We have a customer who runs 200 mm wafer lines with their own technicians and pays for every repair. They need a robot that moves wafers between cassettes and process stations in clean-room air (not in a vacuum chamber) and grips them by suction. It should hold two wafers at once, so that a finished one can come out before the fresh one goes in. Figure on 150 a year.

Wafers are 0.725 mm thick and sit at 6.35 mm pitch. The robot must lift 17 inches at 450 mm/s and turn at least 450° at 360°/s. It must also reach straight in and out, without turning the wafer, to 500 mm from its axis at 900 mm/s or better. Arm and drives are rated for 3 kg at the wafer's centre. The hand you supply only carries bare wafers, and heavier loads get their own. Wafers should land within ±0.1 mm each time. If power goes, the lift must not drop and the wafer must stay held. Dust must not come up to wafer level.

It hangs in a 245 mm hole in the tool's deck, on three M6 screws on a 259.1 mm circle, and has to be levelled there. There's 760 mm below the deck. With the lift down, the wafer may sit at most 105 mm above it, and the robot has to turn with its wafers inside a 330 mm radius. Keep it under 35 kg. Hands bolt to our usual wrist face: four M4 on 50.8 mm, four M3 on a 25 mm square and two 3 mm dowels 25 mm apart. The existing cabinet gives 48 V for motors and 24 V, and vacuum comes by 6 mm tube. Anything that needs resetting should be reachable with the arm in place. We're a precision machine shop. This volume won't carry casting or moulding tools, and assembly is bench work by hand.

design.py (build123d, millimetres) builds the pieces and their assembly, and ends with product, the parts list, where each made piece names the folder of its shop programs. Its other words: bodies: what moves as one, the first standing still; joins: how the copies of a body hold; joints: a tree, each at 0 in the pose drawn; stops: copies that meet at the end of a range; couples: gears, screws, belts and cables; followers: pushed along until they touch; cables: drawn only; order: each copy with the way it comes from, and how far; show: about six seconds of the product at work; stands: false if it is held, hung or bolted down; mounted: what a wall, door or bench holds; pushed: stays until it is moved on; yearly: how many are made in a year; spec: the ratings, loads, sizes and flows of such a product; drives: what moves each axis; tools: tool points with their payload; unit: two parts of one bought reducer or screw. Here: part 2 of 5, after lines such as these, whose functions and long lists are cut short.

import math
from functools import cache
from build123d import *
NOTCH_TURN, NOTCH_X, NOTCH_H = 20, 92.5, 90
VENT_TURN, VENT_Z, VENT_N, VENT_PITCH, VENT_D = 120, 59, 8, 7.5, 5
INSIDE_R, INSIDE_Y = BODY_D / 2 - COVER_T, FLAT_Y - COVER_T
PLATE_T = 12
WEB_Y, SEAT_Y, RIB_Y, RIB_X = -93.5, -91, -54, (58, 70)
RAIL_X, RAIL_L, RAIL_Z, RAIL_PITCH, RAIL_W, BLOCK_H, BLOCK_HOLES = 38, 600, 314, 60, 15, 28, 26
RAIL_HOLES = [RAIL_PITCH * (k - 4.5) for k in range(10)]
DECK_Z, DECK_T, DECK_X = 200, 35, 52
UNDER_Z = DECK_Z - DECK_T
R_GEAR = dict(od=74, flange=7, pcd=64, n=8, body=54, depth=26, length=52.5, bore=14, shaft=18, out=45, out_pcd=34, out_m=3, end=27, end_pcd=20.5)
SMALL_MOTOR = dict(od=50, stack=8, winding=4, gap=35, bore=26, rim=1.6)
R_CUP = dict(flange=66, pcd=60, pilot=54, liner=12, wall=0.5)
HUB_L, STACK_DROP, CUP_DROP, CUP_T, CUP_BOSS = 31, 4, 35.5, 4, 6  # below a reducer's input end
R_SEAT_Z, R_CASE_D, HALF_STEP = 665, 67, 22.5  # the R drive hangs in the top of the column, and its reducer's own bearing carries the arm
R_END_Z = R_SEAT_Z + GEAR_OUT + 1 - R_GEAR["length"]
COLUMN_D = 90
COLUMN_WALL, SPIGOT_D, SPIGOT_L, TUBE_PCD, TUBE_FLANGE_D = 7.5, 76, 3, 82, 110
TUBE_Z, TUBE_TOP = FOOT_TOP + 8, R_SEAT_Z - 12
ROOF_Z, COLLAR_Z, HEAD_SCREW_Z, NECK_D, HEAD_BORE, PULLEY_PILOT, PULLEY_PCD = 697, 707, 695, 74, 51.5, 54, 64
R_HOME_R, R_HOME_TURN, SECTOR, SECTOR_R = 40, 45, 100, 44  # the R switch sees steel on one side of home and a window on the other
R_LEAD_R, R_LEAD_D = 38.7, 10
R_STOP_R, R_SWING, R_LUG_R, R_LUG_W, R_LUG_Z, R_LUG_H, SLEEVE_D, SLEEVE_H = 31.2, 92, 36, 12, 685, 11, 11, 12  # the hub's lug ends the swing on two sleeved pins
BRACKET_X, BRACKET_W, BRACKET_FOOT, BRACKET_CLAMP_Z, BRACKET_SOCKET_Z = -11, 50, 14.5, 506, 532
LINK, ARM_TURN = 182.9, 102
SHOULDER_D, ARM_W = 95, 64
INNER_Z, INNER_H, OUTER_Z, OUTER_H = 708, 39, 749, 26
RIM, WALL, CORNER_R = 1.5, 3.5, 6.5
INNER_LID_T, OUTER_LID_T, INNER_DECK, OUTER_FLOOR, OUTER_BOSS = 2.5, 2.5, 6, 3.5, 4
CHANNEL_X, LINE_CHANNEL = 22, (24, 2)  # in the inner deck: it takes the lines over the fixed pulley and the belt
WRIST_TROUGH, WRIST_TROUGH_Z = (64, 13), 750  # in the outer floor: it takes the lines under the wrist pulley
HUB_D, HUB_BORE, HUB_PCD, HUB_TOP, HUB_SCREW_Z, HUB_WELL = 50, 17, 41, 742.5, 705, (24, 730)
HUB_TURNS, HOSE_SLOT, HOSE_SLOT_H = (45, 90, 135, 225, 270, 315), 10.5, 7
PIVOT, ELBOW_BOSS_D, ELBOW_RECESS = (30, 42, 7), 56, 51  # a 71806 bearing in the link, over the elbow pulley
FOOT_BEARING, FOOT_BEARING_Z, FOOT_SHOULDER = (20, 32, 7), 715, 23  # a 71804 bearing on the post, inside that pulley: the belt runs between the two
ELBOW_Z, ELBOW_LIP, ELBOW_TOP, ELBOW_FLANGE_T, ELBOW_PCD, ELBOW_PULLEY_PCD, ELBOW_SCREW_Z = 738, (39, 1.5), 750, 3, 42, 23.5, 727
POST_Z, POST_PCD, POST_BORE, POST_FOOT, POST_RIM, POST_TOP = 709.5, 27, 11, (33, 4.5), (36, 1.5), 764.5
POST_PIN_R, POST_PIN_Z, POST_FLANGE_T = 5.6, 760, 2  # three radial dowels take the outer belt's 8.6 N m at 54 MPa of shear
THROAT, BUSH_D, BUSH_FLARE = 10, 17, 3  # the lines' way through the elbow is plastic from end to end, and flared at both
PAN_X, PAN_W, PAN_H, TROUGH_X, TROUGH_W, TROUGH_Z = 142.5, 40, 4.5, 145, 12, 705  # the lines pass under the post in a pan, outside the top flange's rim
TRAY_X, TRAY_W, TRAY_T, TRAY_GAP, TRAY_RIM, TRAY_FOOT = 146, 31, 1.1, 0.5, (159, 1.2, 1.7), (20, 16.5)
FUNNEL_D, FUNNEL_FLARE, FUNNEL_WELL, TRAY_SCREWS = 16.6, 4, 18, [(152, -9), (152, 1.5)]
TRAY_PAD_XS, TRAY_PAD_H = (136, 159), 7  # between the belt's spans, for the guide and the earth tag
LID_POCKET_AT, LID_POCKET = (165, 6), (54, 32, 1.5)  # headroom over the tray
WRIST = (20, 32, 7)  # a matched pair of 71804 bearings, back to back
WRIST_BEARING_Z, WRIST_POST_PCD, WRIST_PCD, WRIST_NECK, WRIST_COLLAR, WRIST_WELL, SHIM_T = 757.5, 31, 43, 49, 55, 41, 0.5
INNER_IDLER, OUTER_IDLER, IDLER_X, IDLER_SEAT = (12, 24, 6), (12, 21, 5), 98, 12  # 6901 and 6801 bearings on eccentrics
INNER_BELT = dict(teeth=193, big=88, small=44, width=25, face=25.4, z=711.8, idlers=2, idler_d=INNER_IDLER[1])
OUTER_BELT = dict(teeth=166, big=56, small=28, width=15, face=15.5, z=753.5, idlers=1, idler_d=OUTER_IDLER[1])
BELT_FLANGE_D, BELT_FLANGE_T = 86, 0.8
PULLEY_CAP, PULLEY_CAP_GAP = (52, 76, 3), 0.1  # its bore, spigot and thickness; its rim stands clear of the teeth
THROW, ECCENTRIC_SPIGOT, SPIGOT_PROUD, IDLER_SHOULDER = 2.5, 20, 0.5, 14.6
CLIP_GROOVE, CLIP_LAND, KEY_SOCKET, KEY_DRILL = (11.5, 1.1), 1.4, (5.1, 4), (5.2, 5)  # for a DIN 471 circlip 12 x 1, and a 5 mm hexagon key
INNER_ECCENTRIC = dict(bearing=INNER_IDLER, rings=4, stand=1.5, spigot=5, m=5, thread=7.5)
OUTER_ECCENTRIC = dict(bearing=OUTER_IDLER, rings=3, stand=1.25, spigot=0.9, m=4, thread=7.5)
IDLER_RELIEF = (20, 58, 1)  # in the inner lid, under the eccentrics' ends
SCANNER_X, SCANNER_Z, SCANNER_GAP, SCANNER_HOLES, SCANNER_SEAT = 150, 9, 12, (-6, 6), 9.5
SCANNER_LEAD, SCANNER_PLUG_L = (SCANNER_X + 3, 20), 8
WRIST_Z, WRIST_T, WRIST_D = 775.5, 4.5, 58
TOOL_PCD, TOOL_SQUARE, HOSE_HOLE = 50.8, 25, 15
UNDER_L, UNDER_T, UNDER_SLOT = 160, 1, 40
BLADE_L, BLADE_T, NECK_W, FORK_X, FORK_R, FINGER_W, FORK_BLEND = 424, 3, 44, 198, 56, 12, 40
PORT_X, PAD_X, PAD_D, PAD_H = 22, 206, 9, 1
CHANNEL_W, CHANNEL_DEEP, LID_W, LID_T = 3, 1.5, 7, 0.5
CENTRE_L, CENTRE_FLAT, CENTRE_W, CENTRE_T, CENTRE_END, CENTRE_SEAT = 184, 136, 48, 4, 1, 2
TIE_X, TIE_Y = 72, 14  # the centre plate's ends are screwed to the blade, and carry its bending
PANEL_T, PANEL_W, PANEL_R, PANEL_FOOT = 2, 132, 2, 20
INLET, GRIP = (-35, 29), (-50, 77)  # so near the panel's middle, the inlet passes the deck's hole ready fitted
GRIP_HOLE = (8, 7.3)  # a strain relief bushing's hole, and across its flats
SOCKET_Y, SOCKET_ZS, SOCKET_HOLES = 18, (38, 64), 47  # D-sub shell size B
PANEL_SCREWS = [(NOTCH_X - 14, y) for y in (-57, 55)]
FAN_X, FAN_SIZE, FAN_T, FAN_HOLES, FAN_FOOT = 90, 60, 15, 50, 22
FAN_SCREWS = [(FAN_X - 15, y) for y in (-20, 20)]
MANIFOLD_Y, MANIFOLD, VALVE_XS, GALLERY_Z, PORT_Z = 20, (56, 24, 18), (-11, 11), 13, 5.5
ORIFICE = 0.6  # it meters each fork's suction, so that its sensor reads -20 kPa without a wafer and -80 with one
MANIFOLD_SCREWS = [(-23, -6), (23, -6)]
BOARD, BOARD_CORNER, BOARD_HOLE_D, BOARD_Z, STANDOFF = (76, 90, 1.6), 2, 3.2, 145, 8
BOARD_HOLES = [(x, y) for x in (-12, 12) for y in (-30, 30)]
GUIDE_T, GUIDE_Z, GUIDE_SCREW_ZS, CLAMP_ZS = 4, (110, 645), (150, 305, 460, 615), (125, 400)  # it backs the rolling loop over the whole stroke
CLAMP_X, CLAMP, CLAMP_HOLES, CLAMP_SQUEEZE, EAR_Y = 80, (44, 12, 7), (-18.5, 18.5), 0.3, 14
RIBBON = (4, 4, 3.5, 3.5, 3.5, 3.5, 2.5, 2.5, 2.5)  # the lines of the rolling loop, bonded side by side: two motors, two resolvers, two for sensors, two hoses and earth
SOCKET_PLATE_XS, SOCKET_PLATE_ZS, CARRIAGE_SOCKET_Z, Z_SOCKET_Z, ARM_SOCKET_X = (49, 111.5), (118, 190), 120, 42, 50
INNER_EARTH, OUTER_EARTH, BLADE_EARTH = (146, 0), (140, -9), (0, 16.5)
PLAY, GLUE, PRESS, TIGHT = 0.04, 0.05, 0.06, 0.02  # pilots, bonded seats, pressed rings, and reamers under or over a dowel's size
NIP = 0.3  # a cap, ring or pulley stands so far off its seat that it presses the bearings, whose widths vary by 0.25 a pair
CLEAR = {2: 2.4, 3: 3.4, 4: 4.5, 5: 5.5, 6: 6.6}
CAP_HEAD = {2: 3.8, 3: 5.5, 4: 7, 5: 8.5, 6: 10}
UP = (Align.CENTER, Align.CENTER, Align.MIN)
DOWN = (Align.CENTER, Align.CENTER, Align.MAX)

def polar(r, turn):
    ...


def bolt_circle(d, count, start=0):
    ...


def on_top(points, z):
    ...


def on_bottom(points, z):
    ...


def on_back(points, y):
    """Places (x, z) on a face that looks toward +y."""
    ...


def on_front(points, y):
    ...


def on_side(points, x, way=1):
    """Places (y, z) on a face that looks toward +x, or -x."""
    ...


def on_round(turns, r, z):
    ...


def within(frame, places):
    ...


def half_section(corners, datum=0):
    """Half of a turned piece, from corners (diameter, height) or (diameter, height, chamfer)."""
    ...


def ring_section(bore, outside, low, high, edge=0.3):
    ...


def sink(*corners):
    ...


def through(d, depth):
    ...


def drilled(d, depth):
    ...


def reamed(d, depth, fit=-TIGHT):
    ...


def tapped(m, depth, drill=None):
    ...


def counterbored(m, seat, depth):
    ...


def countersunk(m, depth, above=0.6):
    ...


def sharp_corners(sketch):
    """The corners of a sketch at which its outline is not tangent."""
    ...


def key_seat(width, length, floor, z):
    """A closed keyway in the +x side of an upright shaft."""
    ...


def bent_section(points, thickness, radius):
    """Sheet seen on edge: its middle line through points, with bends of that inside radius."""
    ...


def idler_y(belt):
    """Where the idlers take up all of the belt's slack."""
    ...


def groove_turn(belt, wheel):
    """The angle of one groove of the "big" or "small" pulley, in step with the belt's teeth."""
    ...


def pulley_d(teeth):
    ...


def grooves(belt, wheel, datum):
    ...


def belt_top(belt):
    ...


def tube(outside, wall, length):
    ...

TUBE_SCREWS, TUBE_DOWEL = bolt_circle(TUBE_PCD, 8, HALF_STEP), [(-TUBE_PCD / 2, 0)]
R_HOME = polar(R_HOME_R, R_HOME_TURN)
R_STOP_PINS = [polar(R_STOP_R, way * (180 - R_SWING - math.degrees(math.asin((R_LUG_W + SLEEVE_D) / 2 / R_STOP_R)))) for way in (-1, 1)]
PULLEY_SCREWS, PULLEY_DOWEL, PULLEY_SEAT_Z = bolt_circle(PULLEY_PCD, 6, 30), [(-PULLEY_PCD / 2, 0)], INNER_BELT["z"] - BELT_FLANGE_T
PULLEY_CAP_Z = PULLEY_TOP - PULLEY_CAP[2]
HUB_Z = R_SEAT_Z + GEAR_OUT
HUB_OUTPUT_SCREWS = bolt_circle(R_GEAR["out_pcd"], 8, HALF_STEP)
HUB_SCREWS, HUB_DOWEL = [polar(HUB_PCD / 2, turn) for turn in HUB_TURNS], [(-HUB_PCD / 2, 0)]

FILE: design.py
def make_column_tube():
    """Both ends are faced square, piloted, dowelled, and drawn onto their flanges by eight screws."""
    bore, deep, length = COLUMN_D - 2 * COLUMN_WALL, SPIGOT_L + 1, TUBE_TOP - TUBE_Z
    with BuildPart() as part:
        revolve(half_section([(SPIGOT_D, 0, 0.4), (COLUMN_D, 0, 0.3), (COLUMN_D, length, 0.3), (SPIGOT_D, length, 0.4), (SPIGOT_D, length - deep), (bore, length - deep), (bore, deep), (SPIGOT_D, deep)]), Axis.Z)
        with Locations(on_bottom(TUBE_SCREWS, 0), on_top(TUBE_SCREWS, length)):
            tapped(3, 9.5)
        with Locations(on_bottom(TUBE_DOWEL, 0), on_top(TUBE_DOWEL, length)):
            reamed(4, 9, TIGHT)
    return part.part


def make_r_motor_housing():
    spigot, stator, low, flange = SPIGOT_D - PLAY, SMALL_MOTOR["od"] + GLUE, R_END_Z - CUP_DROP, R_SEAT_Z - TUBE_TOP
    shoulder, body, gear_low = R_END_Z - STACK_DROP - SMALL_MOTOR["stack"], R_GEAR["body"], R_SEAT_Z - R_GEAR["depth"] - 1
    with BuildPart() as part:
        revolve(half_section([(R_CASE_D, low, 0.5), (R_CASE_D, TUBE_TOP - SPIGOT_L), (spigot, TUBE_TOP - SPIGOT_L, 0.5), (spigot, TUBE_TOP), (COLUMN_D, TUBE_TOP, 0.3), (COLUMN_D, R_SEAT_Z, 0.3),
                              (body, R_SEAT_Z, 0.5), (body, gear_low), (stator, gear_low, 0.5), (stator, shoulder), (48.4, shoulder), (48.4, shoulder - 2),
                              (R_CUP["pilot"], shoulder - 2), (R_CUP["pilot"], low, 0.5)], R_SEAT_Z), Axis.Z)
        with Locations(on_top(TUBE_SCREWS, 0)):
            through(CLEAR[3], flange)
        with Locations(on_top(TUBE_DOWEL, 0)):
            through(4 - TIGHT, flange)
        with Locations(on_top(bolt_circle(R_GEAR["pcd"], R_GEAR["n"], HALF_STEP), 0)):
            tapped(3, 6.5)
        with Locations(on_bottom(bolt_circle(R_CUP["pcd"], 4, 45), low - R_SEAT_Z)):
            tapped(3, 7.5)
        with Locations(on_top([polar(R_LEAD_R, R_HOME_TURN)], 0)):  # the home switch's plug passes here
            through(R_LEAD_D, flange + SPIGOT_L)
    return part.part


def make_column_head():
    """It is centred on the reducer's flange, and carries the fixed pulley, the two stop pins and the home switch."""
    bore, seat, pilot, high = R_GEAR["od"] + PLAY, PULLEY_SEAT_Z, PULLEY_PILOT - PLAY, COLLAR_Z - R_SEAT_Z
    with BuildPart() as part:
        revolve(half_section([(bore, R_SEAT_Z, 0.5), (COLUMN_D, R_SEAT_Z, 0.3), (COLUMN_D, COLLAR_Z, 0.3), (NECK_D, COLLAR_Z), (NECK_D, seat, 0.3), (pilot, seat), (pilot, INNER_BELT["z"] + SPIGOT_L, 0.3),
                              (HEAD_BORE, INNER_BELT["z"] + SPIGOT_L, 0.3), (HEAD_BORE, ROOF_Z, 0.5), (bore, ROOF_Z)], R_SEAT_Z), Axis.Z)
        with Locations(on_top(TUBE_SCREWS, high)):
            counterbored(3, COLLAR_Z - HEAD_SCREW_Z, high)
        with Locations(on_bottom(TUBE_DOWEL, 0)):
            reamed(4, 7, TIGHT)
        with Locations(on_top(PULLEY_SCREWS, seat - R_SEAT_Z)):
            tapped(4, 10.5)
        with Locations(on_top(PULLEY_DOWEL, seat - R_SEAT_Z)):
            reamed(3, 6.5)
        with Locations(on_bottom(R_STOP_PINS, ROOF_Z - R_SEAT_Z)):
            reamed(5, 10.5)
        with Locations(on_top([R_HOME], high)):
            through(4.1, high)
        with Locations(on_round([R_HOME_TURN], COLUMN_D / 2, high - 5)):  # the home switch's set screw
            through(3, COLUMN_D / 2 - R_HOME_R)
    return part.part


def make_shoulder_pulley():
    teeth, face, seat = pulley_d(INNER_BELT["big"]), INNER_BELT["face"], PULLEY_CAP_Z - INNER_BELT["z"]
    with BuildPart() as part:
        revolve(half_section([(PULLEY_PILOT, 0, 0.3), (teeth, 0), (teeth, face, 0.3), (PULLEY_CAP[1], face, 0.3), (PULLEY_CAP[1], seat), (PULLEY_PILOT, seat, 0.3)]), Axis.Z)
        extrude(grooves(INNER_BELT, "big", INNER_BELT["z"]), face, mode=Mode.SUBTRACT)
        with Locations(on_top(PULLEY_SCREWS, face)):
            through(CLEAR[4], face)
        with Locations(on_top(PULLEY_DOWEL, face)):
            through(3 + TIGHT, face)
    return part.part


def make_shoulder_pulley_flange():
    """It lies under the fixed pulley, and guides the belt."""
    with BuildPart() as part:
        add(tube(BELT_FLANGE_D, (BELT_FLANGE_D - PULLEY_PILOT - 0.2) / 2, BELT_FLANGE_T))
        with Locations(on_top(PULLEY_SCREWS, BELT_FLANGE_T)):
            through(CLEAR[4], BELT_FLANGE_T)
        with Locations(on_top(PULLEY_DOWEL, BELT_FLANGE_T)):
            through(CLEAR[3], BELT_FLANGE_T)
    return part.part


def make_shoulder_pulley_cap():
    """Its rim guides the belt from above, and it takes the screws' heads flush, as the lines swing over it."""
    bore, spigot, high = PULLEY_CAP
    with BuildPart() as part:
        revolve(half_section([(bore, 0, 0.3), (spigot - PLAY, 0, 0.4), (spigot - PLAY, high - BELT_FLANGE_T), (BELT_FLANGE_D, high - BELT_FLANGE_T), (BELT_FLANGE_D, high, 0.3), (bore, high, 0.5)]), Axis.Z)
        with Locations(on_top(PULLEY_SCREWS, high)):
            countersunk(4, high)
    return part.part


def make_shoulder_hub():
    """It is bolted straight onto the reducer's output."""
    out, outside, (well, floor), top = R_GEAR["out"] + PLAY, HUB_D - PLAY, HUB_WELL, HUB_TOP - HUB_Z
    with BuildPart() as part:
        with BuildSketch(Plane.XY.offset(R_LUG_Z - HUB_Z)) as lug:
            Circle(HUB_D / 2 + 0.2)
            Rectangle(R_LUG_R + 1, R_LUG_W, align=(Align.MAX, Align.CENTER))
            fillet([v for v in sharp_corners(lug) if v.X > -R_STOP_R], 3.2)
            Circle(R_LUG_R, mode=Mode.INTERSECT)
            Circle(well / 2, mode=Mode.SUBTRACT)
        extrude(amount=R_LUG_H)
        revolve(half_section([(20, HUB_Z, 0.3), (out, HUB_Z), (out, HUB_Z - 2, 0.4), (outside, HUB_Z - 2, 0.4), (outside, HUB_TOP, 0.4), (well, HUB_TOP, 0.5), (well, floor),
                              (HUB_BORE, floor, 0.5), (HUB_BORE, HUB_Z + 2, 0.5), (20, HUB_Z + 2)], HUB_Z), Axis.Z)
        with Locations(on_top(HUB_OUTPUT_SCREWS, top)):
            counterbored(3, HUB_TOP - HUB_SCREW_Z, top)
        with Locations(on_top(HUB_SCREWS, top)):
            tapped(4, 11)
        with Locations(on_top(HUB_DOWEL, top)):
            reamed(4, 6.5)
        with Locations((0, 0, top)):  # the lines' way into the link
            Box(HUB_D, HOSE_SLOT, HOSE_SLOT_H, align=(Align.MIN, Align.CENTER, Align.MAX), mode=Mode.SUBTRACT)
    return part.part


R_CUP_Z = R_END_Z - CUP_DROP - CUP_T
BRACKET_SCREWS = bolt_circle(R_CUP["pcd"], 4, 45)[1:3]


def make_coil_bracket():
    """Drawn upside down: it hangs under the R drive, anchors the top of the coil, and carries the column's sockets."""
    t, clamp = PANEL_T, R_CUP_Z - BRACKET_CLAMP_Z
    with BuildPart() as part:
        extrude(Plane.XZ * bent_section([(-BRACKET_FOOT, t / 2), (-t / 2, t / 2), (-t / 2, clamp + CLAMP[1] / 2)], t, PANEL_R), BRACKET_W / 2, both=True)
        with Locations(on_top([(x - BRACKET_X, y) for x, y in BRACKET_SCREWS], t), on_side([(y, clamp) for y in CLAMP_HOLES], 0)):
            through(CLEAR[3], t)
    return part.part


# Arm: both links are drawn with the shoulder or wrist at x = 0 and the elbow at x = LINK

ELBOW = Pos(LINK, 0)
LID_SPLIT, BRIDGE_SPLIT, WRIST_SPLIT = 60, 125, 70  # each belt's idlers have a lid of their own, which comes off with arm, blade and elbow post in place
INNER_BOSS, OUTER_BOSS_AT = (6, 3.4), (5.4, 2.9)  # a boss's distance from the link's side, and its radius


def beside_walls(root_d, inset, *xs):
    lean = math.asin((root_d - ARM_W) / 2 / LINK)
    return [(x, s * ((root_d / 2 - inset) / math.cos(lean) - x * math.tan(lean))) for x in xs for s in (-1, 1)]


SHOULDER_PLATE_SCREWS, INNER_LID_SCREWS, BRIDGE_SCREWS, BRIDGE_DOWELS = [beside_walls(SHOULDER_D, INNER_BOSS[0], *xs) for xs in ((30, 50), (70, 115), (134, 153), (143.5,))]
BRIDGE_TIP_SCREWS = [(LINK + x, y) for x, y in (polar(ARM_W / 2 - INNER_BOSS[0], turn) for turn in (-60, 0, 60))]
WRIST_LID_SCREWS = beside_walls(ARM_W, OUTER_BOSS_AT[0], 61)
OUTER_LID_SCREWS = beside_walls(ARM_W, OUTER_BOSS_AT[0], 79, 170) + [(LINK + ARM_W / 2 - OUTER_BOSS_AT[0], 0)]
INNER_IDLERS, OUTER_IDLERS = [[(IDLER_X, side * round(idler_y(belt), 2)) for side in (1, -1)[:belt["idlers"]]] for belt in (INNER_BELT, OUTER_BELT)]
INNER_SPIGOTS, OUTER_SPIGOTS = [[(x + THROW, y) for x, y in idlers] for idlers in (INNER_IDLERS, OUTER_IDLERS)]
LID_Z, INNER_SEAT_Z, DECK_UNDER_Z = INNER_Z + INNER_LID_T, ELBOW_Z, INNER_Z + INNER_H - INNER_DECK + LINE_CHANNEL[1]


def link_outline(root_d, inset=0):
    r0, r1 = root_d / 2 - inset, ARM_W / 2 - inset
    lean = math.degrees(math.asin((r0 - r1) / LINK))
    with BuildSketch() as sketch:
        with BuildLine():
            root = CenterArc((0, 0), r0, 90 - lean, 180 + 2 * lean)
            tip = CenterArc((LINK, 0), r1, lean - 90, 180 - 2 * lean)
            Line(root @ 1, tip @ 0)
            Line(tip @ 1, root @ 0)
        make_face()
    return sketch.sketch


def link_pocket(root_d, screws, boss_r, ribs=(), idlers=None):
    """The hollow of a link, round the bosses of its lids' screws; with idlers, a deeper part, which spares their seats and the elbow's."""
    with BuildSketch() as sketch:
        add(link_outline(root_d, WALL))
        with Locations(screws):
            Circle(boss_r, mode=Mode.SUBTRACT)
        for middle, end in ribs:
            SlotCenterPoint(middle, end, 2 * boss_r, mode=Mode.SUBTRACT)
        fillet(sharp_corners(sketch), CORNER_R)
        if idlers is not None:
            with Locations((LINK - 50, 0)):
                Rectangle(100, 100, align=(Align.MIN, Align.CENTER), mode=Mode.SUBTRACT)
            for x, y in idlers:
                with Locations((x - IDLER_SEAT, y - math.copysign(IDLER_SEAT, y))):
                    RectangleRounded(100, 100, 10, align=(Align.MIN, Align.MIN if y > 0 else Align.MAX), mode=Mode.SUBTRACT)
            fillet(sharp_corners(sketch), CORNER_R)
    return sketch.sketch


def spigot_seat(spigot, **_):
    """An eccentric's spigot turns in this bore, which takes the belt's side load, and is drawn onto its floor."""
    sink((ECCENTRIC_SPIGOT + 0.6, 0), (ECCENTRIC_SPIGOT, -0.3), (ECCENTRIC_SPIGOT, -spigot))


def lid_outline(root_d, start=-LINK, end=2 * LINK):
    with BuildSketch() as sketch:
        add(link_outline(root_d, RIM + 0.1))
        with Locations((start, 0)):
            Rectangle(end - 0.2 - start, 2 * root_d, align=(Align.MIN, Align.CENTER), mode=Mode.INTERSECT)
    return sketch.sketch


def make_inner_link():
    deck, boss, screws = INNER_H - INNER_DECK, INNER_SEAT_Z - INNER_Z, SHOULDER_PLATE_SCREWS + INNER_LID_SCREWS + BRIDGE_TIP_SCREWS
    ribs, (lip, lip_h), seat = list(zip(BRIDGE_DOWELS, BRIDGE_SCREWS)), ELBOW_LIP, PIVOT[2]
    with BuildPart() as part:
        extrude(link_outline(SHOULDER_D), INNER_H)
        chamfer(part.edges().group_by(Axis.Z)[-1], 0.4)
        with Locations((LINK, 0, INNER_H)):  # it rings the hub's flange, and narrows the gap between the links
            Cylinder(ELBOW_BOSS_D / 2, lip_h, align=UP)
        with Locations((LINK, 0, boss + seat + lip_h)):
            Cylinder(ELBOW_RECESS / 2, 2 * lip_h, align=UP, mode=Mode.SUBTRACT)
        extrude(link_outline(SHOULDER_D, RIM), INNER_LID_T, mode=Mode.SUBTRACT)
        extrude(link_pocket(SHOULDER_D, screws, INNER_BOSS[1], ribs), boss, mode=Mode.SUBTRACT)
        hollow = link_pocket(SHOULDER_D, screws, INNER_BOSS[1], ribs, INNER_IDLERS)
        extrude(hollow, deck, mode=Mode.SUBTRACT)
        with BuildSketch() as channel:
            with Locations((CHANNEL_X, 0)):
                Rectangle(LINK, LINE_CHANNEL[0], align=(Align.MIN, Align.CENTER))
            add(hollow, mode=Mode.INTERSECT)
            fillet(sharp_corners(channel), CORNER_R)
        extrude(amount=DECK_UNDER_Z - INNER_Z, mode=Mode.SUBTRACT)
        with Locations(on_bottom([(0, 0)], deck)):
            sink((HUB_D + 0.8, 0), (HUB_D, -0.4), (HUB_D, INNER_Z + deck - HUB_TOP))
        with Locations(on_bottom([(LINK, 0)], boss)):
            sink((PIVOT[1] + 1, 0), (PIVOT[1], -0.5), (PIVOT[1], -seat), (lip, -seat), (lip, -seat - lip_h))
        with Locations(on_bottom([INNER_EARTH], boss)):
            tapped(3, 6.3)
        with Locations(on_bottom(INNER_SPIGOTS, boss)):
            spigot_seat(**INNER_ECCENTRIC)
        with Locations(on_top(INNER_SPIGOTS, INNER_H)):
            countersunk(INNER_ECCENTRIC["m"], INNER_H - boss)
        with Locations(on_bottom(screws + BRIDGE_SCREWS, INNER_LID_T)):
            tapped(3, 6.5)
        with Locations(on_bottom(BRIDGE_DOWELS, INNER_LID_T)):
            reamed(3, 8)
        with Locations(on_top(HUB_SCREWS, INNER_H)):
            countersunk(4, INNER_DECK)
        with Locations(on_top(HUB_DOWEL, INNER_H)):
            through(4 + TIGHT, INNER_DECK)
    return part.part


def home_window():
    """The hole round the column head's neck, with the sector that tells the R switch on which side of home the arm stands."""
    with BuildSketch() as sketch:
        Polygon((0, 0), *[polar(2 * SECTOR_R, R_HOME_TURN - SECTOR * f) for f in (1, 0.5, 0)], align=None)
        Circle(SECTOR_R, mode=Mode.INTERSECT)
        Circle(NECK_D / 2 + 0.6)
        fillet(sharp_corners(sketch), 0.5)
    return sketch.sketch


def make_shoulder_plate():
    with BuildPart() as part:
        with BuildSketch():
            add(lid_outline(SHOULDER_D, end=LID_SPLIT))
            add(home_window(), mode=Mode.SUBTRACT)
        extrude(amount=INNER_LID_T)
        with Locations(on_bottom(SHOULDER_PLATE_SCREWS, 0)):
            countersunk(3, INNER_LID_T)
    return part.part


def make_inner_lid():
    with BuildPart() as part:
        extrude(lid_outline(SHOULDER_D, LID_SPLIT, BRIDGE_SPLIT), INNER_LID_T)
        with BuildSketch(Plane.XY.offset(INNER_LID_T)):
            with Locations((IDLER_X + THROW, 0)):
                RectangleRounded(*IDLER_RELIEF[:2], CORNER_R)
        extrude(amount=-IDLER_RELIEF[2], mode=Mode.SUBTRACT)
        with Locations(on_bottom(INNER_LID_SCREWS, 0)):
            countersunk(3, INNER_LID_T)
    return part.part


POST_SCREWS, POST_DOWEL = bolt_circle(POST_PCD, 4, 45), [(POST_PCD / 2, 0)]


def make_elbow_bridge():
    """It anchors the elbow post, and so the lower bearing and the blade's heading: it is dowelled to both link and post, and screwed all round the elbow."""
    with BuildPart() as part:
        extrude(lid_outline(SHOULDER_D, BRIDGE_SPLIT), INNER_LID_T)
        with BuildSketch():
            with Locations((PAN_X, 0)):
                SlotOverall(LINK + PAN_W / 2 - PAN_X, PAN_W, align=(Align.MIN, Align.CENTER))
        extrude(amount=-PAN_H)
        with Locations(on_top([(LINK, 0)], INNER_LID_T)):
            through(POST_RIM[0], LID_Z - POST_Z)
        with BuildSketch(Plane.XY.offset(TROUGH_Z - INNER_Z)):
            with Locations((TROUGH_X, 0)):
                RectangleRounded(LINK + TROUGH_W / 2 - TROUGH_X, TROUGH_W, 4.5, align=(Align.MIN, Align.CENTER))
        extrude(amount=LID_Z - TROUGH_Z, mode=Mode.SUBTRACT)
        with Locations(on_bottom(BRIDGE_SCREWS + BRIDGE_TIP_SCREWS, 0), within(ELBOW, on_bottom(POST_SCREWS, -PAN_H))):
            countersunk(3, PAN_H + INNER_LID_T)
        with Locations(on_bottom(BRIDGE_DOWELS, 0), within(ELBOW, on_bottom(POST_DOWEL, -PAN_H))):
            through(3 + TIGHT, PAN_H + INNER_LID_T)
    return part.part


ELBOW_HUB_Z, POST_BEARING_Z, ELBOW_SHIM_Z = ELBOW_Z - 5, ELBOW_TOP - 5, FOOT_BEARING_Z + FOOT_BEARING[2]
POST_BEARING_FLOAT = 1  # the elbow's own pair locates it, so the outer ring of the post's 6802 is free along the hub's bore
ELBOW_SCREWS, ELBOW_DOWELS = bolt_circle(ELBOW_PULLEY_PCD, 4, 45), bolt_circle(ELBOW_PULLEY_PCD, 2)
POST_PIN_TURNS = [groove_turn(OUTER_BELT, "small") + round((tooth + 0.5) * 360 / OUTER_BELT["small"], 2) for tooth in (0, 9, 19)]  # each through the middle of a tooth


def make_elbow_hub():
    shoulder, flange, floor = ELBOW_Z + PIVOT[2], ELBOW_TOP - ELBOW_FLANGE_T, POST_BEARING_Z - POST_BEARING_FLOAT
    with BuildPart() as part:
        revolve(half_section([(HUB_BORE, ELBOW_HUB_Z, 0.3), (PIVOT[0], ELBOW_HUB_Z, 0.5), (PIVOT[0], shoulder), (33.5, shoulder), (33.5, shoulder + 1), (38, shoulder + 1), (38, flange),
                              (HUB_D - PLAY, flange, 0.3), (HUB_D - PLAY, ELBOW_TOP, 0.3), (24, ELBOW_TOP, 0.4), (24, floor),
                              (HUB_BORE, floor)], ELBOW_HUB_Z), Axis.Z)
        with Locations(on_bottom(ELBOW_SCREWS, 0)):
            tapped(3, 7.5)
        with Locations(on_bottom(ELBOW_DOWELS, 0)):
            reamed(3, 6.5)
        with Locations(on_top(bolt_circle(ELBOW_PCD, 6, 30), ELBOW_TOP - ELBOW_HUB_Z)):
            through(3, ELBOW_FLANGE_T)
    return part.part


def make_elbow_pulley():
    """It stands off the hub's end, so that its screws nip the upper bearing's inner ring; two dowels carry the torque. The lower bearing sits in its well, under a shim that sets the preload."""
    teeth, low, top, end, well = pulley_d(INNER_BELT["small"]), INNER_BELT["z"], belt_top(INNER_BELT), ELBOW_HUB_Z - NIP, POST_FOOT[0] + 2
    seat, shoulder = FOOT_BEARING_Z - 0.5, ELBOW_SHIM_Z + SHIM_T
    with BuildPart() as part:
        revolve(half_section([(well, low), (teeth, low, 0.3), (teeth, top), (33.5, top), (33.5, ELBOW_Z), (PIVOT[0] + PLAY, ELBOW_Z, 0.3), (PIVOT[0] + PLAY, end),
                              (HUB_BORE, end, 0.3), (HUB_BORE, ELBOW_SCREW_Z, 0.3), (29.5, ELBOW_SCREW_Z), (29.5, shoulder), (FOOT_BEARING[1], shoulder), (FOOT_BEARING[1], seat, 0.5),
                              (well, seat)], low), Axis.Z)
        extrude(grooves(INNER_BELT, "small", low), top - low, mode=Mode.SUBTRACT)
        with Locations(on_top(ELBOW_SCREWS, end - low)):
            through(CLEAR[3], end - low)
        with Locations(on_top(ELBOW_DOWELS, end - low)):
            through(3 + TIGHT, end - low)
    return part.part

def make_elbow_post():
    (foot, foot_h), (rim, rim_h) = POST_FOOT, POST_RIM
    with BuildPart() as part:
        revolve(half_section([(BUSH_D, POST_Z, 0.3), (rim - PLAY, POST_Z, 0.3), (rim - PLAY, POST_Z + rim_h, 0.3), (foot, POST_Z + rim_h), (foot, POST_Z + foot_h, 0.3), (FOOT_SHOULDER, POST_Z + foot_h),
                              (FOOT_SHOULDER, FOOT_BEARING_Z), (FOOT_BEARING[0], FOOT_BEARING_Z), (FOOT_BEARING[0], ELBOW_SHIM_Z + 0.5, 0.5), (16, ELBOW_SHIM_Z + 0.5),
                              (16, POST_BEARING_Z), (15, POST_BEARING_Z), (15, ELBOW_TOP), (15 - PLAY, ELBOW_TOP + 0.5), (15 - PLAY, POST_TOP, 0.4), (POST_BORE, POST_TOP, 0.3),
                              (POST_BORE, POST_Z + BUSH_FLARE), (BUSH_D, POST_Z + BUSH_FLARE)], POST_Z), Axis.Z)
        with Locations(on_top(POST_SCREWS, foot_h)):
            through(3, foot_h)
        with Locations(on_top(POST_DOWEL, foot_h)):
            through(3 - TIGHT, foot_h)
        with Locations(on_round(POST_PIN_TURNS, 8, POST_PIN_Z - POST_Z)):
            through(3 + TIGHT, 4)
    return part.part


def make_post_pulley():
    """It is bonded to the post with retaining compound, and pinned; the guide's funnel turns in its well."""
    teeth, low, top = pulley_d(OUTER_BELT["small"]), OUTER_BELT["z"], belt_top(OUTER_BELT)
    with BuildPart() as part:
        revolve(half_section([(15, ELBOW_TOP, 0.2), (17.8, ELBOW_TOP), (17.8, ELBOW_TOP + 1), (22, ELBOW_TOP + 1, 0.3), (22, low), (teeth, low), (teeth, top, 0.3),
                              (FUNNEL_WELL, top, 0.3), (FUNNEL_WELL, POST_TOP), (15, POST_TOP)], ELBOW_TOP), Axis.Z)
        extrude(grooves(OUTER_BELT, "small", ELBOW_TOP), top - low, mode=Mode.SUBTRACT)
        with Locations(on_round(POST_PIN_TURNS, teeth / 2, POST_PIN_Z - ELBOW_TOP)):
            through(3 - TIGHT, 6)
    return part.part


def ring(bore, outside, high, edge=0.3):
    with BuildPart() as part:
        revolve(ring_section(bore, outside, 0, high, edge), Axis.Z)
    return part.part


def make_post_pulley_flange():
    return ring(22 - PRESS, 27.5, POST_FLANGE_T)


def make_elbow_bush():
    """It lines the post's foot, where the lines bend up."""
    outside, mouth = (BUSH_D + PRESS) / 2, THROAT / 2 + BUSH_FLARE
    with BuildPart() as part:
        with BuildSketch(Plane.XZ):
            with BuildLine():
                Polyline((mouth, 0), (outside, 0), (outside, BUSH_FLARE - 0.3), (outside - 0.3, BUSH_FLARE), (THROAT / 2, BUSH_FLARE))
                CenterArc((mouth, BUSH_FLARE), BUSH_FLARE, 180, 90)
            make_face()
        revolve(axis=Axis.Z)
    return part.part


TRAY_PAD_Z, TRAY_Z, TRAY_Y = OUTER_Z + TRAY_PAD_H, belt_top(OUTER_BELT) + TRAY_GAP, sum(y for _, y in TRAY_SCREWS) / 2


def make_elbow_guide():
    """It turns with the outer link and its lid, takes the lines from the post in a funnel, and carries them over pulley and belt."""
    under, tip, (rim_x, rim_w, rim_h) = TRAY_Z - TRAY_PAD_Z, POST_TOP + TRAY_GAP - TRAY_PAD_Z, TRAY_RIM
    top = under + TRAY_T
    with BuildPart() as part:
        with BuildSketch(Plane.XY.offset(under)) as tray:
            with Locations((LINK, 0)):
                Circle(TRAY_W / 2)
                Rectangle(LINK - TRAY_X, TRAY_W, align=(Align.MAX, Align.CENTER))
            fillet(sharp_corners(tray), 2)
        extrude(amount=TRAY_T)
        with Locations((LINK, 0, tip)):
            Cylinder(FUNNEL_D / 2, under - tip, align=UP)
            Cylinder(THROAT / 2, top - tip, align=UP, mode=Mode.SUBTRACT)
        fillet(part.edges().filter_by(GeomType.CIRCLE).group_by(Axis.Z)[-1].filter_by(lambda edge: edge.is_closed), FUNNEL_FLARE)
        with BuildSketch(Plane.XY.offset(top)):
            with Locations((LINK, 0)):
                for wide, mode in ((TRAY_W, Mode.ADD), (TRAY_W - 2 * rim_w, Mode.SUBTRACT)):
                    Circle(wide / 2, mode=mode)
                    Rectangle(LINK - rim_x, wide, align=(Align.MAX, Align.CENTER), mode=mode)
        extrude(amount=rim_h)
        with BuildSketch():
            with Locations((TRAY_X, TRAY_Y)):
                RectangleRounded(*TRAY_FOOT, 2, align=(Align.MIN, Align.CENTER))
        extrude(amount=under)
        with Locations(on_top(TRAY_SCREWS, top)):
            countersunk(3, top)
    return part.part


def clip_seat(bearing, rings, stand, **_):
    return stand + rings * bearing[2]


def eccentric(sizes):
    """The link's seat is z = 0. A key turns it on its spigot, and a screw from outside the link then draws the spigot onto the floor of its bore."""
    journal, (groove, wide), stand, clip = sizes["bearing"][0], CLIP_GROOVE, sizes["stand"], clip_seat(**sizes)
    end = clip + wide + CLIP_LAND
    with BuildPart() as part:
        revolve(half_section([(0, SPIGOT_PROUD), (IDLER_SHOULDER, SPIGOT_PROUD), (IDLER_SHOULDER, stand), (journal, stand),
                              (journal, clip), (groove, clip), (groove, clip + wide), (journal, clip + wide), (journal, end, 0.3), (0, end)]), Axis.Z)
        with Locations((THROW, 0, SPIGOT_PROUD)):
            Cylinder((ECCENTRIC_SPIGOT - PLAY) / 2, sizes["spigot"] + SPIGOT_PROUD, align=DOWN)
        with Locations(on_bottom([(THROW, 0)], -sizes["spigot"])):
            tapped(sizes["m"], sizes["thread"])
        with Locations((0, 0, end)):
            drilled(*KEY_DRILL)
        extrude(Pos(0, 0, end) * hexagon(KEY_SOCKET[0]), -KEY_SOCKET[1], mode=Mode.SUBTRACT)
    return part.part


def make_eccentric():
    return eccentric(INNER_ECCENTRIC)


def make_outer_eccentric():
    return eccentric(OUTER_ECCENTRIC)


def make_outer_link():
    ledge, screws, hub = OUTER_H - OUTER_LID_T, WRIST_LID_SCREWS + OUTER_LID_SCREWS, ELBOW_TOP - OUTER_Z
    (start, end), near, far = TRAY_PAD_XS, TRAY_Y - TRAY_FOOT[1] / 2, TRAY_Y + TRAY_FOOT[1] / 2
    with BuildPart() as part:
        extrude(link_outline(ARM_W), OUTER_H)
        chamfer(part.edges().group_by(Axis.Z)[0], 0.4)
        extrude(Pos(0, 0, ledge) * link_outline(ARM_W, RIM), OUTER_LID_T, mode=Mode.SUBTRACT)
        extrude(Pos(0, 0, OUTER_BOSS) * link_pocket(ARM_W, screws, OUTER_BOSS_AT[1]), OUTER_H, mode=Mode.SUBTRACT)
        extrude(Pos(0, 0, OUTER_FLOOR) * link_pocket(ARM_W, screws[:4], OUTER_BOSS_AT[1], idlers=[]), OUTER_H, mode=Mode.SUBTRACT)
        with BuildSketch() as pad:
            Polygon((start, near), (end, near), (end, far), (TRAY_X, far), (start, OUTER_EARTH[1] + 3), align=None)
            fillet(pad.vertices(), 3)
        extrude(amount=TRAY_PAD_H)
        with BuildSketch(Plane.XY.offset(WRIST_TROUGH_Z - OUTER_Z)):
            with Locations((-WRIST_TROUGH[1] / 2, 0)):
                SlotOverall(*WRIST_TROUGH, align=(Align.MIN, Align.CENTER))
        extrude(amount=OUTER_FLOOR, mode=Mode.SUBTRACT)
        with Locations(on_bottom([(LINK, 0)], 0)):
            sink((HUB_D + 0.6, 0), (HUB_D, -0.3), (HUB_D, -hub), (29, -hub), (29, -OUTER_BOSS))
        with Locations((0, 0, OUTER_FLOOR)):
            through(20, 1.2)
        with Locations(within(ELBOW, on_top(bolt_circle(ELBOW_PCD, 6, 30), OUTER_BOSS))):
            countersunk(3, OUTER_BOSS)
        with Locations(on_bottom(bolt_circle(WRIST_POST_PCD, 4, 45), 0.5)):
            countersunk(3, OUTER_FLOOR)
        with Locations(on_top(OUTER_SPIGOTS, OUTER_FLOOR)):
            spigot_seat(**OUTER_ECCENTRIC)
        with Locations(on_bottom(OUTER_SPIGOTS, 0)):
            countersunk(OUTER_ECCENTRIC["m"], OUTER_FLOOR)
        with Locations(on_top([*TRAY_SCREWS, OUTER_EARTH], TRAY_PAD_H)):
            through(3, TRAY_PAD_H)
        with Locations(on_top(screws, ledge)):
            tapped(3, 7)
        with Locations(on_back([(SCANNER_X + x, SCANNER_Z) for x in SCANNER_HOLES], ARM_W / 2)):
            through(3, WALL + 0.1)
        with Locations(on_back([SCANNER_LEAD], ARM_W / 2)):
            through(3.5, WALL + 0.1)
    return part.part


def make_wrist_lid():
    with BuildPart() as part:
        extrude(lid_outline(ARM_W, end=WRIST_SPLIT), OUTER_LID_T)
        with Locations((0, 0, OUTER_LID_T)):
            through(WRIST_COLLAR + 1, OUTER_LID_T)
        with Locations(on_top(WRIST_LID_SCREWS, OUTER_LID_T)):
            countersunk(3, OUTER_LID_T)
    return part.part


def make_outer_lid():
    with BuildPart() as part:
        extrude(lid_outline(ARM_W, WRIST_SPLIT), OUTER_LID_T)
        with BuildSketch():
            with Locations(LID_POCKET_AT):
                RectangleRounded(*LID_POCKET[:2], CORNER_R)
        extrude(amount=LID_POCKET[2], mode=Mode.SUBTRACT)
        with Locations(on_top(OUTER_LID_SCREWS, OUTER_LID_T)):
            countersunk(3, OUTER_LID_T)
    return part.part


WRIST_POST_Z, WRIST_NUT_Z = OUTER_Z + OUTER_FLOOR, WRIST_BEARING_Z + 2 * WRIST[2]


def make_wrist_post():
    low, top = WRIST_POST_Z, WRIST_NUT_Z + 3.5
    with BuildPart() as part:
        revolve(half_section([(14, low - 1), (20 - PLAY, low - 1, 0.3), (20 - PLAY, low), (39, low, 0.3), (39, low + 3.5, 0.3), (23.5, low + 3.5), (23.5, WRIST_BEARING_Z), (WRIST[0], WRIST_BEARING_Z),
                              (WRIST[0], top, 0.6), (14, top, 0.5)], low), Axis.Z)
        with BuildSketch(Plane.XY.offset(-1)):  # the hoses' way: the foot roofs their trough, and keeps them off the pulley
            with Locations((15, 0)):
                SlotCenterToCenter(30, 8)
        extrude(amount=1.5, mode=Mode.SUBTRACT)
        with Locations(on_top(bolt_circle(WRIST_POST_PCD, 4, 45), 3.5)):
            through(3, 3.5)
    return part.part


def make_wrist_pulley():
    teeth, low, top = pulley_d(OUTER_BELT["big"]), OUTER_BELT["z"], belt_top(OUTER_BELT)
    with BuildPart() as part:
        revolve(half_section([(WRIST_WELL, low, 0.3), (teeth, low, 0.3), (teeth, top), (WRIST_NECK, top), (WRIST_NECK, WRIST_Z, 0.3), (WRIST[1], WRIST_Z, 0.5),
                              (WRIST[1], WRIST_BEARING_Z), (29.5, WRIST_BEARING_Z), (29.5, WRIST_BEARING_Z - 1), (WRIST_WELL, WRIST_BEARING_Z - 1)], low), Axis.Z)
        extrude(grooves(OUTER_BELT, "big", low), top - low, mode=Mode.SUBTRACT)
        with Locations(on_top(bolt_circle(WRIST_PCD, 6, 90), WRIST_Z - low)):
            tapped(3, 6.7, 7.5)
    return part.part


def make_wrist_pulley_flange():
    """It guides the belt, and closes the hole in the lid but for a gap."""
    return ring(WRIST_NECK - PRESS, WRIST_COLLAR, OUTER_Z + OUTER_H - belt_top(OUTER_BELT))


TOOL_SCREWS, TOOL_DOWELS = bolt_circle(TOOL_PCD, 4, 45), [(0, -TOOL_SQUARE / 2), (0, TOOL_SQUARE / 2)]


def make_wrist_flange():
    """It seats on the pulley; its spigot nips the outer rings through a laminated shim, which is peeled to suit them."""
    end = WRIST_NUT_Z + SHIM_T - WRIST_Z
    with BuildPart() as part:
        revolve(half_section([(HOSE_HOLE, 0, 0.5), (29, 0), (29, end, 0.2), (WRIST[1] - PLAY, end, 0.3), (WRIST[1] - PLAY, 0), (WRIST_D, 0, 0.3), (WRIST_D, WRIST_T, 0.4),
                              (HOSE_HOLE, WRIST_T, 0.5)]), Axis.Z)
        for width, depth in ((CLEAR[3], WRIST_T), (6.2, 1.8)):  # slots that clock the blade
            with BuildSketch(Plane.XY.offset(WRIST_T)):
                with PolarLocations(WRIST_PCD / 2, 6):
                    SlotCenterToCenter(1.6, width, rotation=90)
            extrude(amount=-depth, mode=Mode.SUBTRACT)
        with Locations(on_top(TOOL_SCREWS, WRIST_T)):
            through(4, WRIST_T)
        with Locations(on_top(bolt_circle(TOOL_SQUARE * math.sqrt(2), 4, 45), WRIST_T)):
            through(3, WRIST_T)
        with Locations(on_top(TOOL_DOWELS, WRIST_T)):
            through(3 - TIGHT, WRIST_T)
    return part.part


def make_scanner_bracket():
    with BuildPart() as part:
        with BuildSketch():
            RectangleRounded(22, 10, 2)
        extrude(amount=SCANNER_GAP)
        with Locations(on_top([(x, 0) for x in SCANNER_HOLES], SCANNER_GAP)):
            through(CLEAR[3], SCANNER_GAP)
    return part.part


# Blade

def fork_sketch(width, stem, start, end, blend):
    """A stem from x = start that forks into two fingers, whose round tips are centred at x = end."""
    with BuildSketch() as sketch:
        with Locations((FORK_X, 0)):
            Circle(FORK_R + width / 2)
            Rectangle(BLADE_L, BLADE_L, align=(Align.MAX, Align.CENTER), mode=Mode.INTERSECT)
        with Locations(((start + FORK_X) / 2, 0)):
            SlotCenterToCenter(FORK_X - start, stem)
        with Locations((FORK_X, 0)):
            Circle(FORK_R - width / 2, mode=Mode.SUBTRACT)
        with Locations([(FORK_X, s * FORK_R) for s in (-1, 1)]):
            Rectangle(end - FORK_X, width, align=(Align.MIN, Align.CENTER))
        with Locations([(end, s * FORK_R) for s in (-1, 1)]):
            Circle(width / 2)
        fillet(sharp_corners(sketch), blend)
    return sketch.sketch


PADS = [(s * x, y) for s in (-1, 1) for x, y in ((PAD_X, -FORK_R), (PAD_X, FORK_R), (FORK_X - FORK_R, 0))]
PORTS = [(-PORT_X, 0), (PORT_X, 0)]
TIES = [(sx * TIE_X, sy * TIE_Y) for sx in (-1, 1) for sy in (-1, 1)]
TIE_SEAT = 3  # the heads of these screws lie just under the centre plate's slope


def blade_holes(t, middle, dowel):
    with Locations(on_top([(0, 0)], t)):
        through(middle, t)
    with Locations(on_top(TOOL_SCREWS, t)):
        through(CLEAR[4], t)
    with Locations(on_top(TOOL_DOWELS, t)):
        through(dowel, t)


def make_blade():
    with BuildPart() as part:
        for end in (Rot(0, 0, 0), Rot(0, 0, 180)):
            extrude(end * fork_sketch(FINGER_W, NECK_W, 0, (BLADE_L - FINGER_W) / 2, FORK_BLEND), BLADE_T)
        with Locations(on_top(PADS, BLADE_T)):
            Cylinder(PAD_D / 2, PAD_H, align=UP)
        with Locations(on_top(PADS, BLADE_T + PAD_H)):
            sink((6, 0), (6, -0.5), (1.5, -0.5), (1.5, -BLADE_T - PAD_H))
        for end in (Rot(0, 0, 0), Rot(0, 0, 180)):
            extrude(end * fork_sketch(LID_W, LID_W, PORT_X, PAD_X, 4), LID_T, mode=Mode.SUBTRACT)
            extrude(end * fork_sketch(CHANNEL_W, CHANNEL_W, PORT_X, PAD_X, 1), CHANNEL_DEEP, mode=Mode.SUBTRACT)
        with Locations(on_top(PORTS, BLADE_T)):
            through(2.2, BLADE_T)
        with Locations(on_top(TIES, BLADE_T)):
            through(3, BLADE_T)
        blade_holes(BLADE_T, HOSE_HOLE, 3 + TIGHT)
    return part.part


def make_channel_lid():
    with BuildPart() as part:
        extrude(fork_sketch(LID_W - 0.3, LID_W - 0.3, PORT_X, PAD_X, 4.15), LID_T)
    return part.part


def make_under_plate():
    with BuildPart() as part:
        with BuildSketch() as sketch:
            Rectangle(UNDER_L, NECK_W)
            with GridLocations(UNDER_L, 1, 2, 1):
                SlotOverall(UNDER_L - 2 * UNDER_SLOT, 10, mode=Mode.SUBTRACT)
            fillet(sharp_corners(sketch), 5)
        extrude(amount=UNDER_T)
        with Locations(on_top(TIES, UNDER_T)):  # room for the tie screws' tips
            through(CLEAR[3], UNDER_T)
        blade_holes(UNDER_T, HOSE_HOLE + 3, 3.3)
    return part.part


def make_centre_plate():
    """Its underside, z = 0, lies on the blade; two lips hang beside the blade's edges."""
    end, flat = CENTRE_L / 2, CENTRE_FLAT / 2
    with BuildPart() as part:
        with BuildSketch(Plane.XZ):
            Polygon((-end, -BLADE_T), (end, -BLADE_T), (end, CENTRE_END), (flat, CENTRE_T), (-flat, CENTRE_T), (-end, CENTRE_END), align=None)
        extrude(amount=CENTRE_W / 2, both=True)
        Box(CENTRE_L, NECK_W + 0.3, BLADE_T, align=DOWN, mode=Mode.SUBTRACT)
        with Locations((0, 0, CENTRE_T)):
            through(HOSE_HOLE, CENTRE_T)
        with Locations(on_top(TOOL_SCREWS, CENTRE_T)):
            counterbored(4, CENTRE_SEAT, CENTRE_T)
        with Locations(on_top(TIES, TIE_SEAT)):
            countersunk(3, TIE_SEAT, CENTRE_T - TIE_SEAT)
        with Locations(on_top([BLADE_EARTH], CENTRE_T)):
            through(3, CENTRE_T)
        with Locations(on_bottom(PORTS, 0)):  # O-ring seats under the hose fittings
            sink((6, 0), (6, -0.8), (3, -0.8), (3, -CENTRE_T))
    return part.part


# Services

def socket_cutout():
    with BuildSketch() as sketch:
        Trapezoid(42.5, 11.4, 80)
        fillet(sketch.vertices(), 3)
        with GridLocations(SOCKET_HOLES, 1, 2, 1):
            Circle(1.6)
    return sketch.sketch


def make_connector_panel():
    """Its outer face is x = 0; the foot lies on the base plate and the shelf roofs the recess."""
    t, high = PANEL_T, NOTCH_H + PANEL_T - PLATE_T
    with BuildPart() as part:
        extrude(Plane.XZ * bent_section([(-PANEL_FOOT, t / 2), (-t / 2, t / 2), (-t / 2, high - t / 2), (30, high - t / 2)], t, PANEL_R), PANEL_W / 2, both=True)
        with Locations((-NOTCH_X, 0, 0)):
            Cylinder(INSIDE_R - 0.4, high, align=UP, mode=Mode.INTERSECT)
        for z in SOCKET_ZS:
            extrude(Plane.YZ * Pos(SOCKET_Y, z - PLATE_T) * socket_cutout(), -t, mode=Mode.SUBTRACT)
        with Locations(on_side([(INLET[0], INLET[1] - PLATE_T)], 0)):
            through(12.3, t)
        with BuildSketch(Plane.YZ):
            with Locations((GRIP[0], GRIP[1] - PLATE_T)):
                Circle(GRIP_HOLE[0] / 2)
                Rectangle(GRIP_HOLE[0] + 1, GRIP_HOLE[1], mode=Mode.INTERSECT)
        extrude(amount=-t, mode=Mode.SUBTRACT)
        with Locations(on_top([(x - NOTCH_X, y) for x, y in PANEL_SCREWS], t)):
            through(CLEAR[4], t)
    return part.part


FAN_PLACES = [(sy * FAN_HOLES / 2, VENT_Z + sz * FAN_HOLES / 2) for sy in (-1, 1) for sz in (-1, 1)]


def make_fan_bracket():
    t, middle = PANEL_T, VENT_Z - PLATE_T
    with BuildPart() as part:
        extrude(Plane.XZ * bent_section([(-FAN_FOOT, t / 2), (-t / 2, t / 2), (-t / 2, middle + 32)], t, PANEL_R), 32, both=True)
        with Locations(on_side([(0, middle)], 0)):
            through(57, t)
        with Locations(on_side([(y, z - PLATE_T) for y, z in FAN_PLACES], 0)):
            through(CLEAR[3], t)
        with Locations(on_top([(x - FAN_X, y) for x, y in FAN_SCREWS], t)):
            through(CLEAR[4], t)
    return part.part


def make_manifold():
    length, width, high = MANIFOLD
    with BuildPart() as part:
        with BuildSketch():
            RectangleRounded(length, width, 2)
        extrude(amount=high)
        with Locations(on_side([(3, GALLERY_Z)], length / 2)):  # supply gallery
            tapped(5, 6, length / 2 - VALVE_XS[0] + 1)
        with Locations(on_front([(x, PORT_Z) for x in VALVE_XS], -width / 2)):  # to the forks, with a port for each vacuum sensor opposite
            sink((5, 0), (5, -6), (4.2, -6), (4.2, 6 - width), (5, 6 - width), (5, -width))
        for y, z, d in ((3, GALLERY_Z, ORIFICE), (-3, PORT_Z, 2.2)):
            with Locations(on_top([(x, y) for x in VALVE_XS], high)):
                drilled(d, high - z)
        with Locations(on_top([(x, y) for x in VALVE_XS for y in (-9, 9)], high)):
            tapped(2, 5)
        with Locations(on_top(MANIFOLD_SCREWS, high)):
            through(CLEAR[4], high)
    return part.part


def make_board():
    with BuildPart() as part:
        with BuildSketch():
            RectangleRounded(*BOARD[:2], BOARD_CORNER)
            with Locations(BOARD_HOLES):
                Circle(BOARD_HOLE_D / 2, mode=Mode.SUBTRACT)
        extrude(amount=BOARD[2])
    return part.part


def make_cable_guide():
    """Drawn lying."""
    with BuildPart() as part:
        with BuildSketch():
            RectangleRounded(CLAMP[0], GUIDE_Z[1] - GUIDE_Z[0], 2, align=(Align.CENTER, Align.MIN))
        extrude(amount=GUIDE_T)
        with Locations(on_top([(CLAMP_X - sum(RIB_X) / 2, z - GUIDE_Z[0]) for z in GUIDE_SCREW_ZS], GUIDE_T)):
            countersunk(4, GUIDE_T)
        with Locations(on_top([(x, z - GUIDE_Z[0]) for x in CLAMP_HOLES for z in CLAMP_ZS], GUIDE_T)):
            through(3, GUIDE_T)
    return part.part


RIBBON_XS = [sum(RIBBON[:k]) + d / 2 - sum(RIBBON) / 2 for k, d in enumerate(RIBBON)]


def make_cable_clamp():
    with BuildPart() as part:
        Box(*CLAMP, align=UP)
        for size in sorted(set(RIBBON)):
            xs = [x for x, d in zip(RIBBON_XS, RIBBON) if d == size]
            with Locations(((xs[0] + xs[-1]) / 2, 0, 0)):
                Box(xs[-1] - xs[0] + size + 0.4, CLAMP[1], size - CLAMP_SQUEEZE, align=UP, mode=Mode.SUBTRACT)
        with Locations(on_top([(x, 0) for x in CLAMP_HOLES], CLAMP[2])):
            through(CLEAR[3], CLAMP[2])
    return part.part


def make_socket_plate():
    """Drawn lying; it hangs from the carriage's clamp, and carries the sockets in which the rolling loop ends."""
    (left, right), (low, high) = [CLAMP_X - x for x in SOCKET_PLATE_XS], SOCKET_PLATE_ZS
    half, step = CLAMP[0] / 2 - 0.5, UNDER_Z - 1 - low
    with BuildPart() as part:
        with BuildSketch() as sketch:
            Polygon((right, 0), (left, 0), (left, step), (half, step), (half, high - low), (-half - 1, high - low), (-half - 1, step), (right, step), align=None)
            fillet(sketch.vertices(), 1)
        extrude(amount=PANEL_T)
        with Locations(on_top([(x, DECK_Z - DECK_T / 2 - low) for x in CLAMP_HOLES], PANEL_T)):
            through(CLEAR[3], PANEL_T)
    return part.part


# Bought parts

def hexagon(across):
    with BuildSketch() as sketch:
        RegularPolygon(across / 2, 6, major_radius=False)
    return sketch.sketch


def revolved(*corners):
    with BuildPart() as part:
        revolve(half_section(corners), Axis.Z)
    return part.part


@cache
def screw(standard, m, length):
    """ISO 4762 cap, ISO 7380 button, ISO 10642 countersunk or ISO 4026 set screw, with its hexagon socket."""
    tip = [(0, -length), (m, -length, 0.1 * m)]
    top = {"ISO4762": m, "ISO7380": 0.55 * m}.get(standard, 0)
    with BuildPart() as part:
        if standard == "ISO4762":
            revolve(half_section([*tip, (m, 0), (CAP_HEAD[m], 0), (CAP_HEAD[m], top, 0.1 * m), (0, top)]), Axis.Z)
        elif standard == "ISO7380":
            with BuildSketch(Plane.XZ):
                with BuildLine():
                    Polyline((0.4 * m, top), (0, top), (0, -length), (0.4 * m, -length), (m / 2, 0.1 * m - length), (m / 2, 0), (0.95 * m, 0), (0.95 * m, 0.08 * m))
                    RadiusArc((0.4 * m, top), (0.95 * m, 0.08 * m), m)
                make_face()
            revolve(axis=Axis.Z)
        elif standard == "ISO10642":
            revolve(half_section([*tip, (m, -0.62 * m), (2.24 * m, 0), (0, 0)]), Axis.Z)
        else:
            revolve(half_section([*tip, (m, 0), (0, 0)]), Axis.Z)
        extrude(Pos(0, 0, top) * hexagon({"ISO4762": 0.8, "ISO4026": 0.5}.get(standard, 0.63) * m), -0.45 * m, mode=Mode.SUBTRACT)
    return part.part


@cache
def dowel(d, length):
    return revolved((0, 0), (d, 0, 0.1 * d), (d, length, 0.1 * d), (0, length))


def raceway(d, width, half):
    return [(d, width / 2 - half), (d - 1, width / 2 - half + 0.3), (d - 1, width / 2 + half - 0.3), (d, width / 2 + half)]


@cache
def inner_ring(bore, outside, width):
    land = bore + 0.32 * (outside - bore)
    return revolved((bore, 0, 0.2), (land, 0), *raceway(land, width, 1), (land, width), (bore, width, 0.2))


@cache
def outer_ring(bore, outside, width):
    """With its seals, and its balls, which run in the inner ring's raceway."""
    lip, land = bore + 0.32 * (outside - bore) + 0.2, outside - 0.32 * (outside - bore)
    return revolved((lip, 0.3), (land, 0.3), (land, 0), (outside, 0, 0.3), (outside, width, 0.3), (land, width), (land, width - 0.3), (lip, width - 0.3), *raceway(lip, width, 0.9)[::-1])


def slotted_nut(m, outside, high, face):
    """Its face is relieved, to bear on a bearing's inner ring alone."""
    with BuildPart() as part:
        revolve(half_section([(m, 0, 0.3), (face, 0), (outside, 0.6), (outside, high - 0.6), (face, high), (m, high, 0.3)]), Axis.Z)
        with PolarLocations(outside / 2, 4):
            Box(3, 3, high, align=UP, mode=Mode.SUBTRACT)
    return part.part


def hexagon_nut(m, across, high):
    with BuildPart() as part:
        extrude(hexagon(across), high)
        Cylinder(m / 2, high, align=UP, mode=Mode.SUBTRACT)
    return part.part


def parallel_key(width, length, floor):
    with BuildPart() as part:
        extrude(key_seat(width, length, floor, 0), width)
    return part.part


def rail_section(play):
    half = [(RAIL_W / 2 + play, -play), (RAIL_W / 2 + play, 6.7), (5.5 + play, 8.7), (5.5 + play, 10.2), (RAIL_W / 2 + play, 12), (RAIL_W / 2 + play, 14.2 + play), (6.7, 15 + play)]
    return Face(Wire.make_polygon([(x, y, 0) for x, y in half + [(-x, y) for x, y in half[::-1]]]))


def make_rail():
    with BuildPart() as part:
        extrude(rail_section(0), RAIL_L / 2, both=True)
        with Locations(on_back([(0, z) for z in RAIL_HOLES], 15)):
            sink((7.5, 0), (7.5, -5.3), (4.5, -5.3), (4.5, -15))
    return part.part


BLOCK_THREADS = on_back([(x * BLOCK_HOLES / 2, z * BLOCK_HOLES / 2) for x in (-1, 1) for z in (-1, 1)], BLOCK_H)
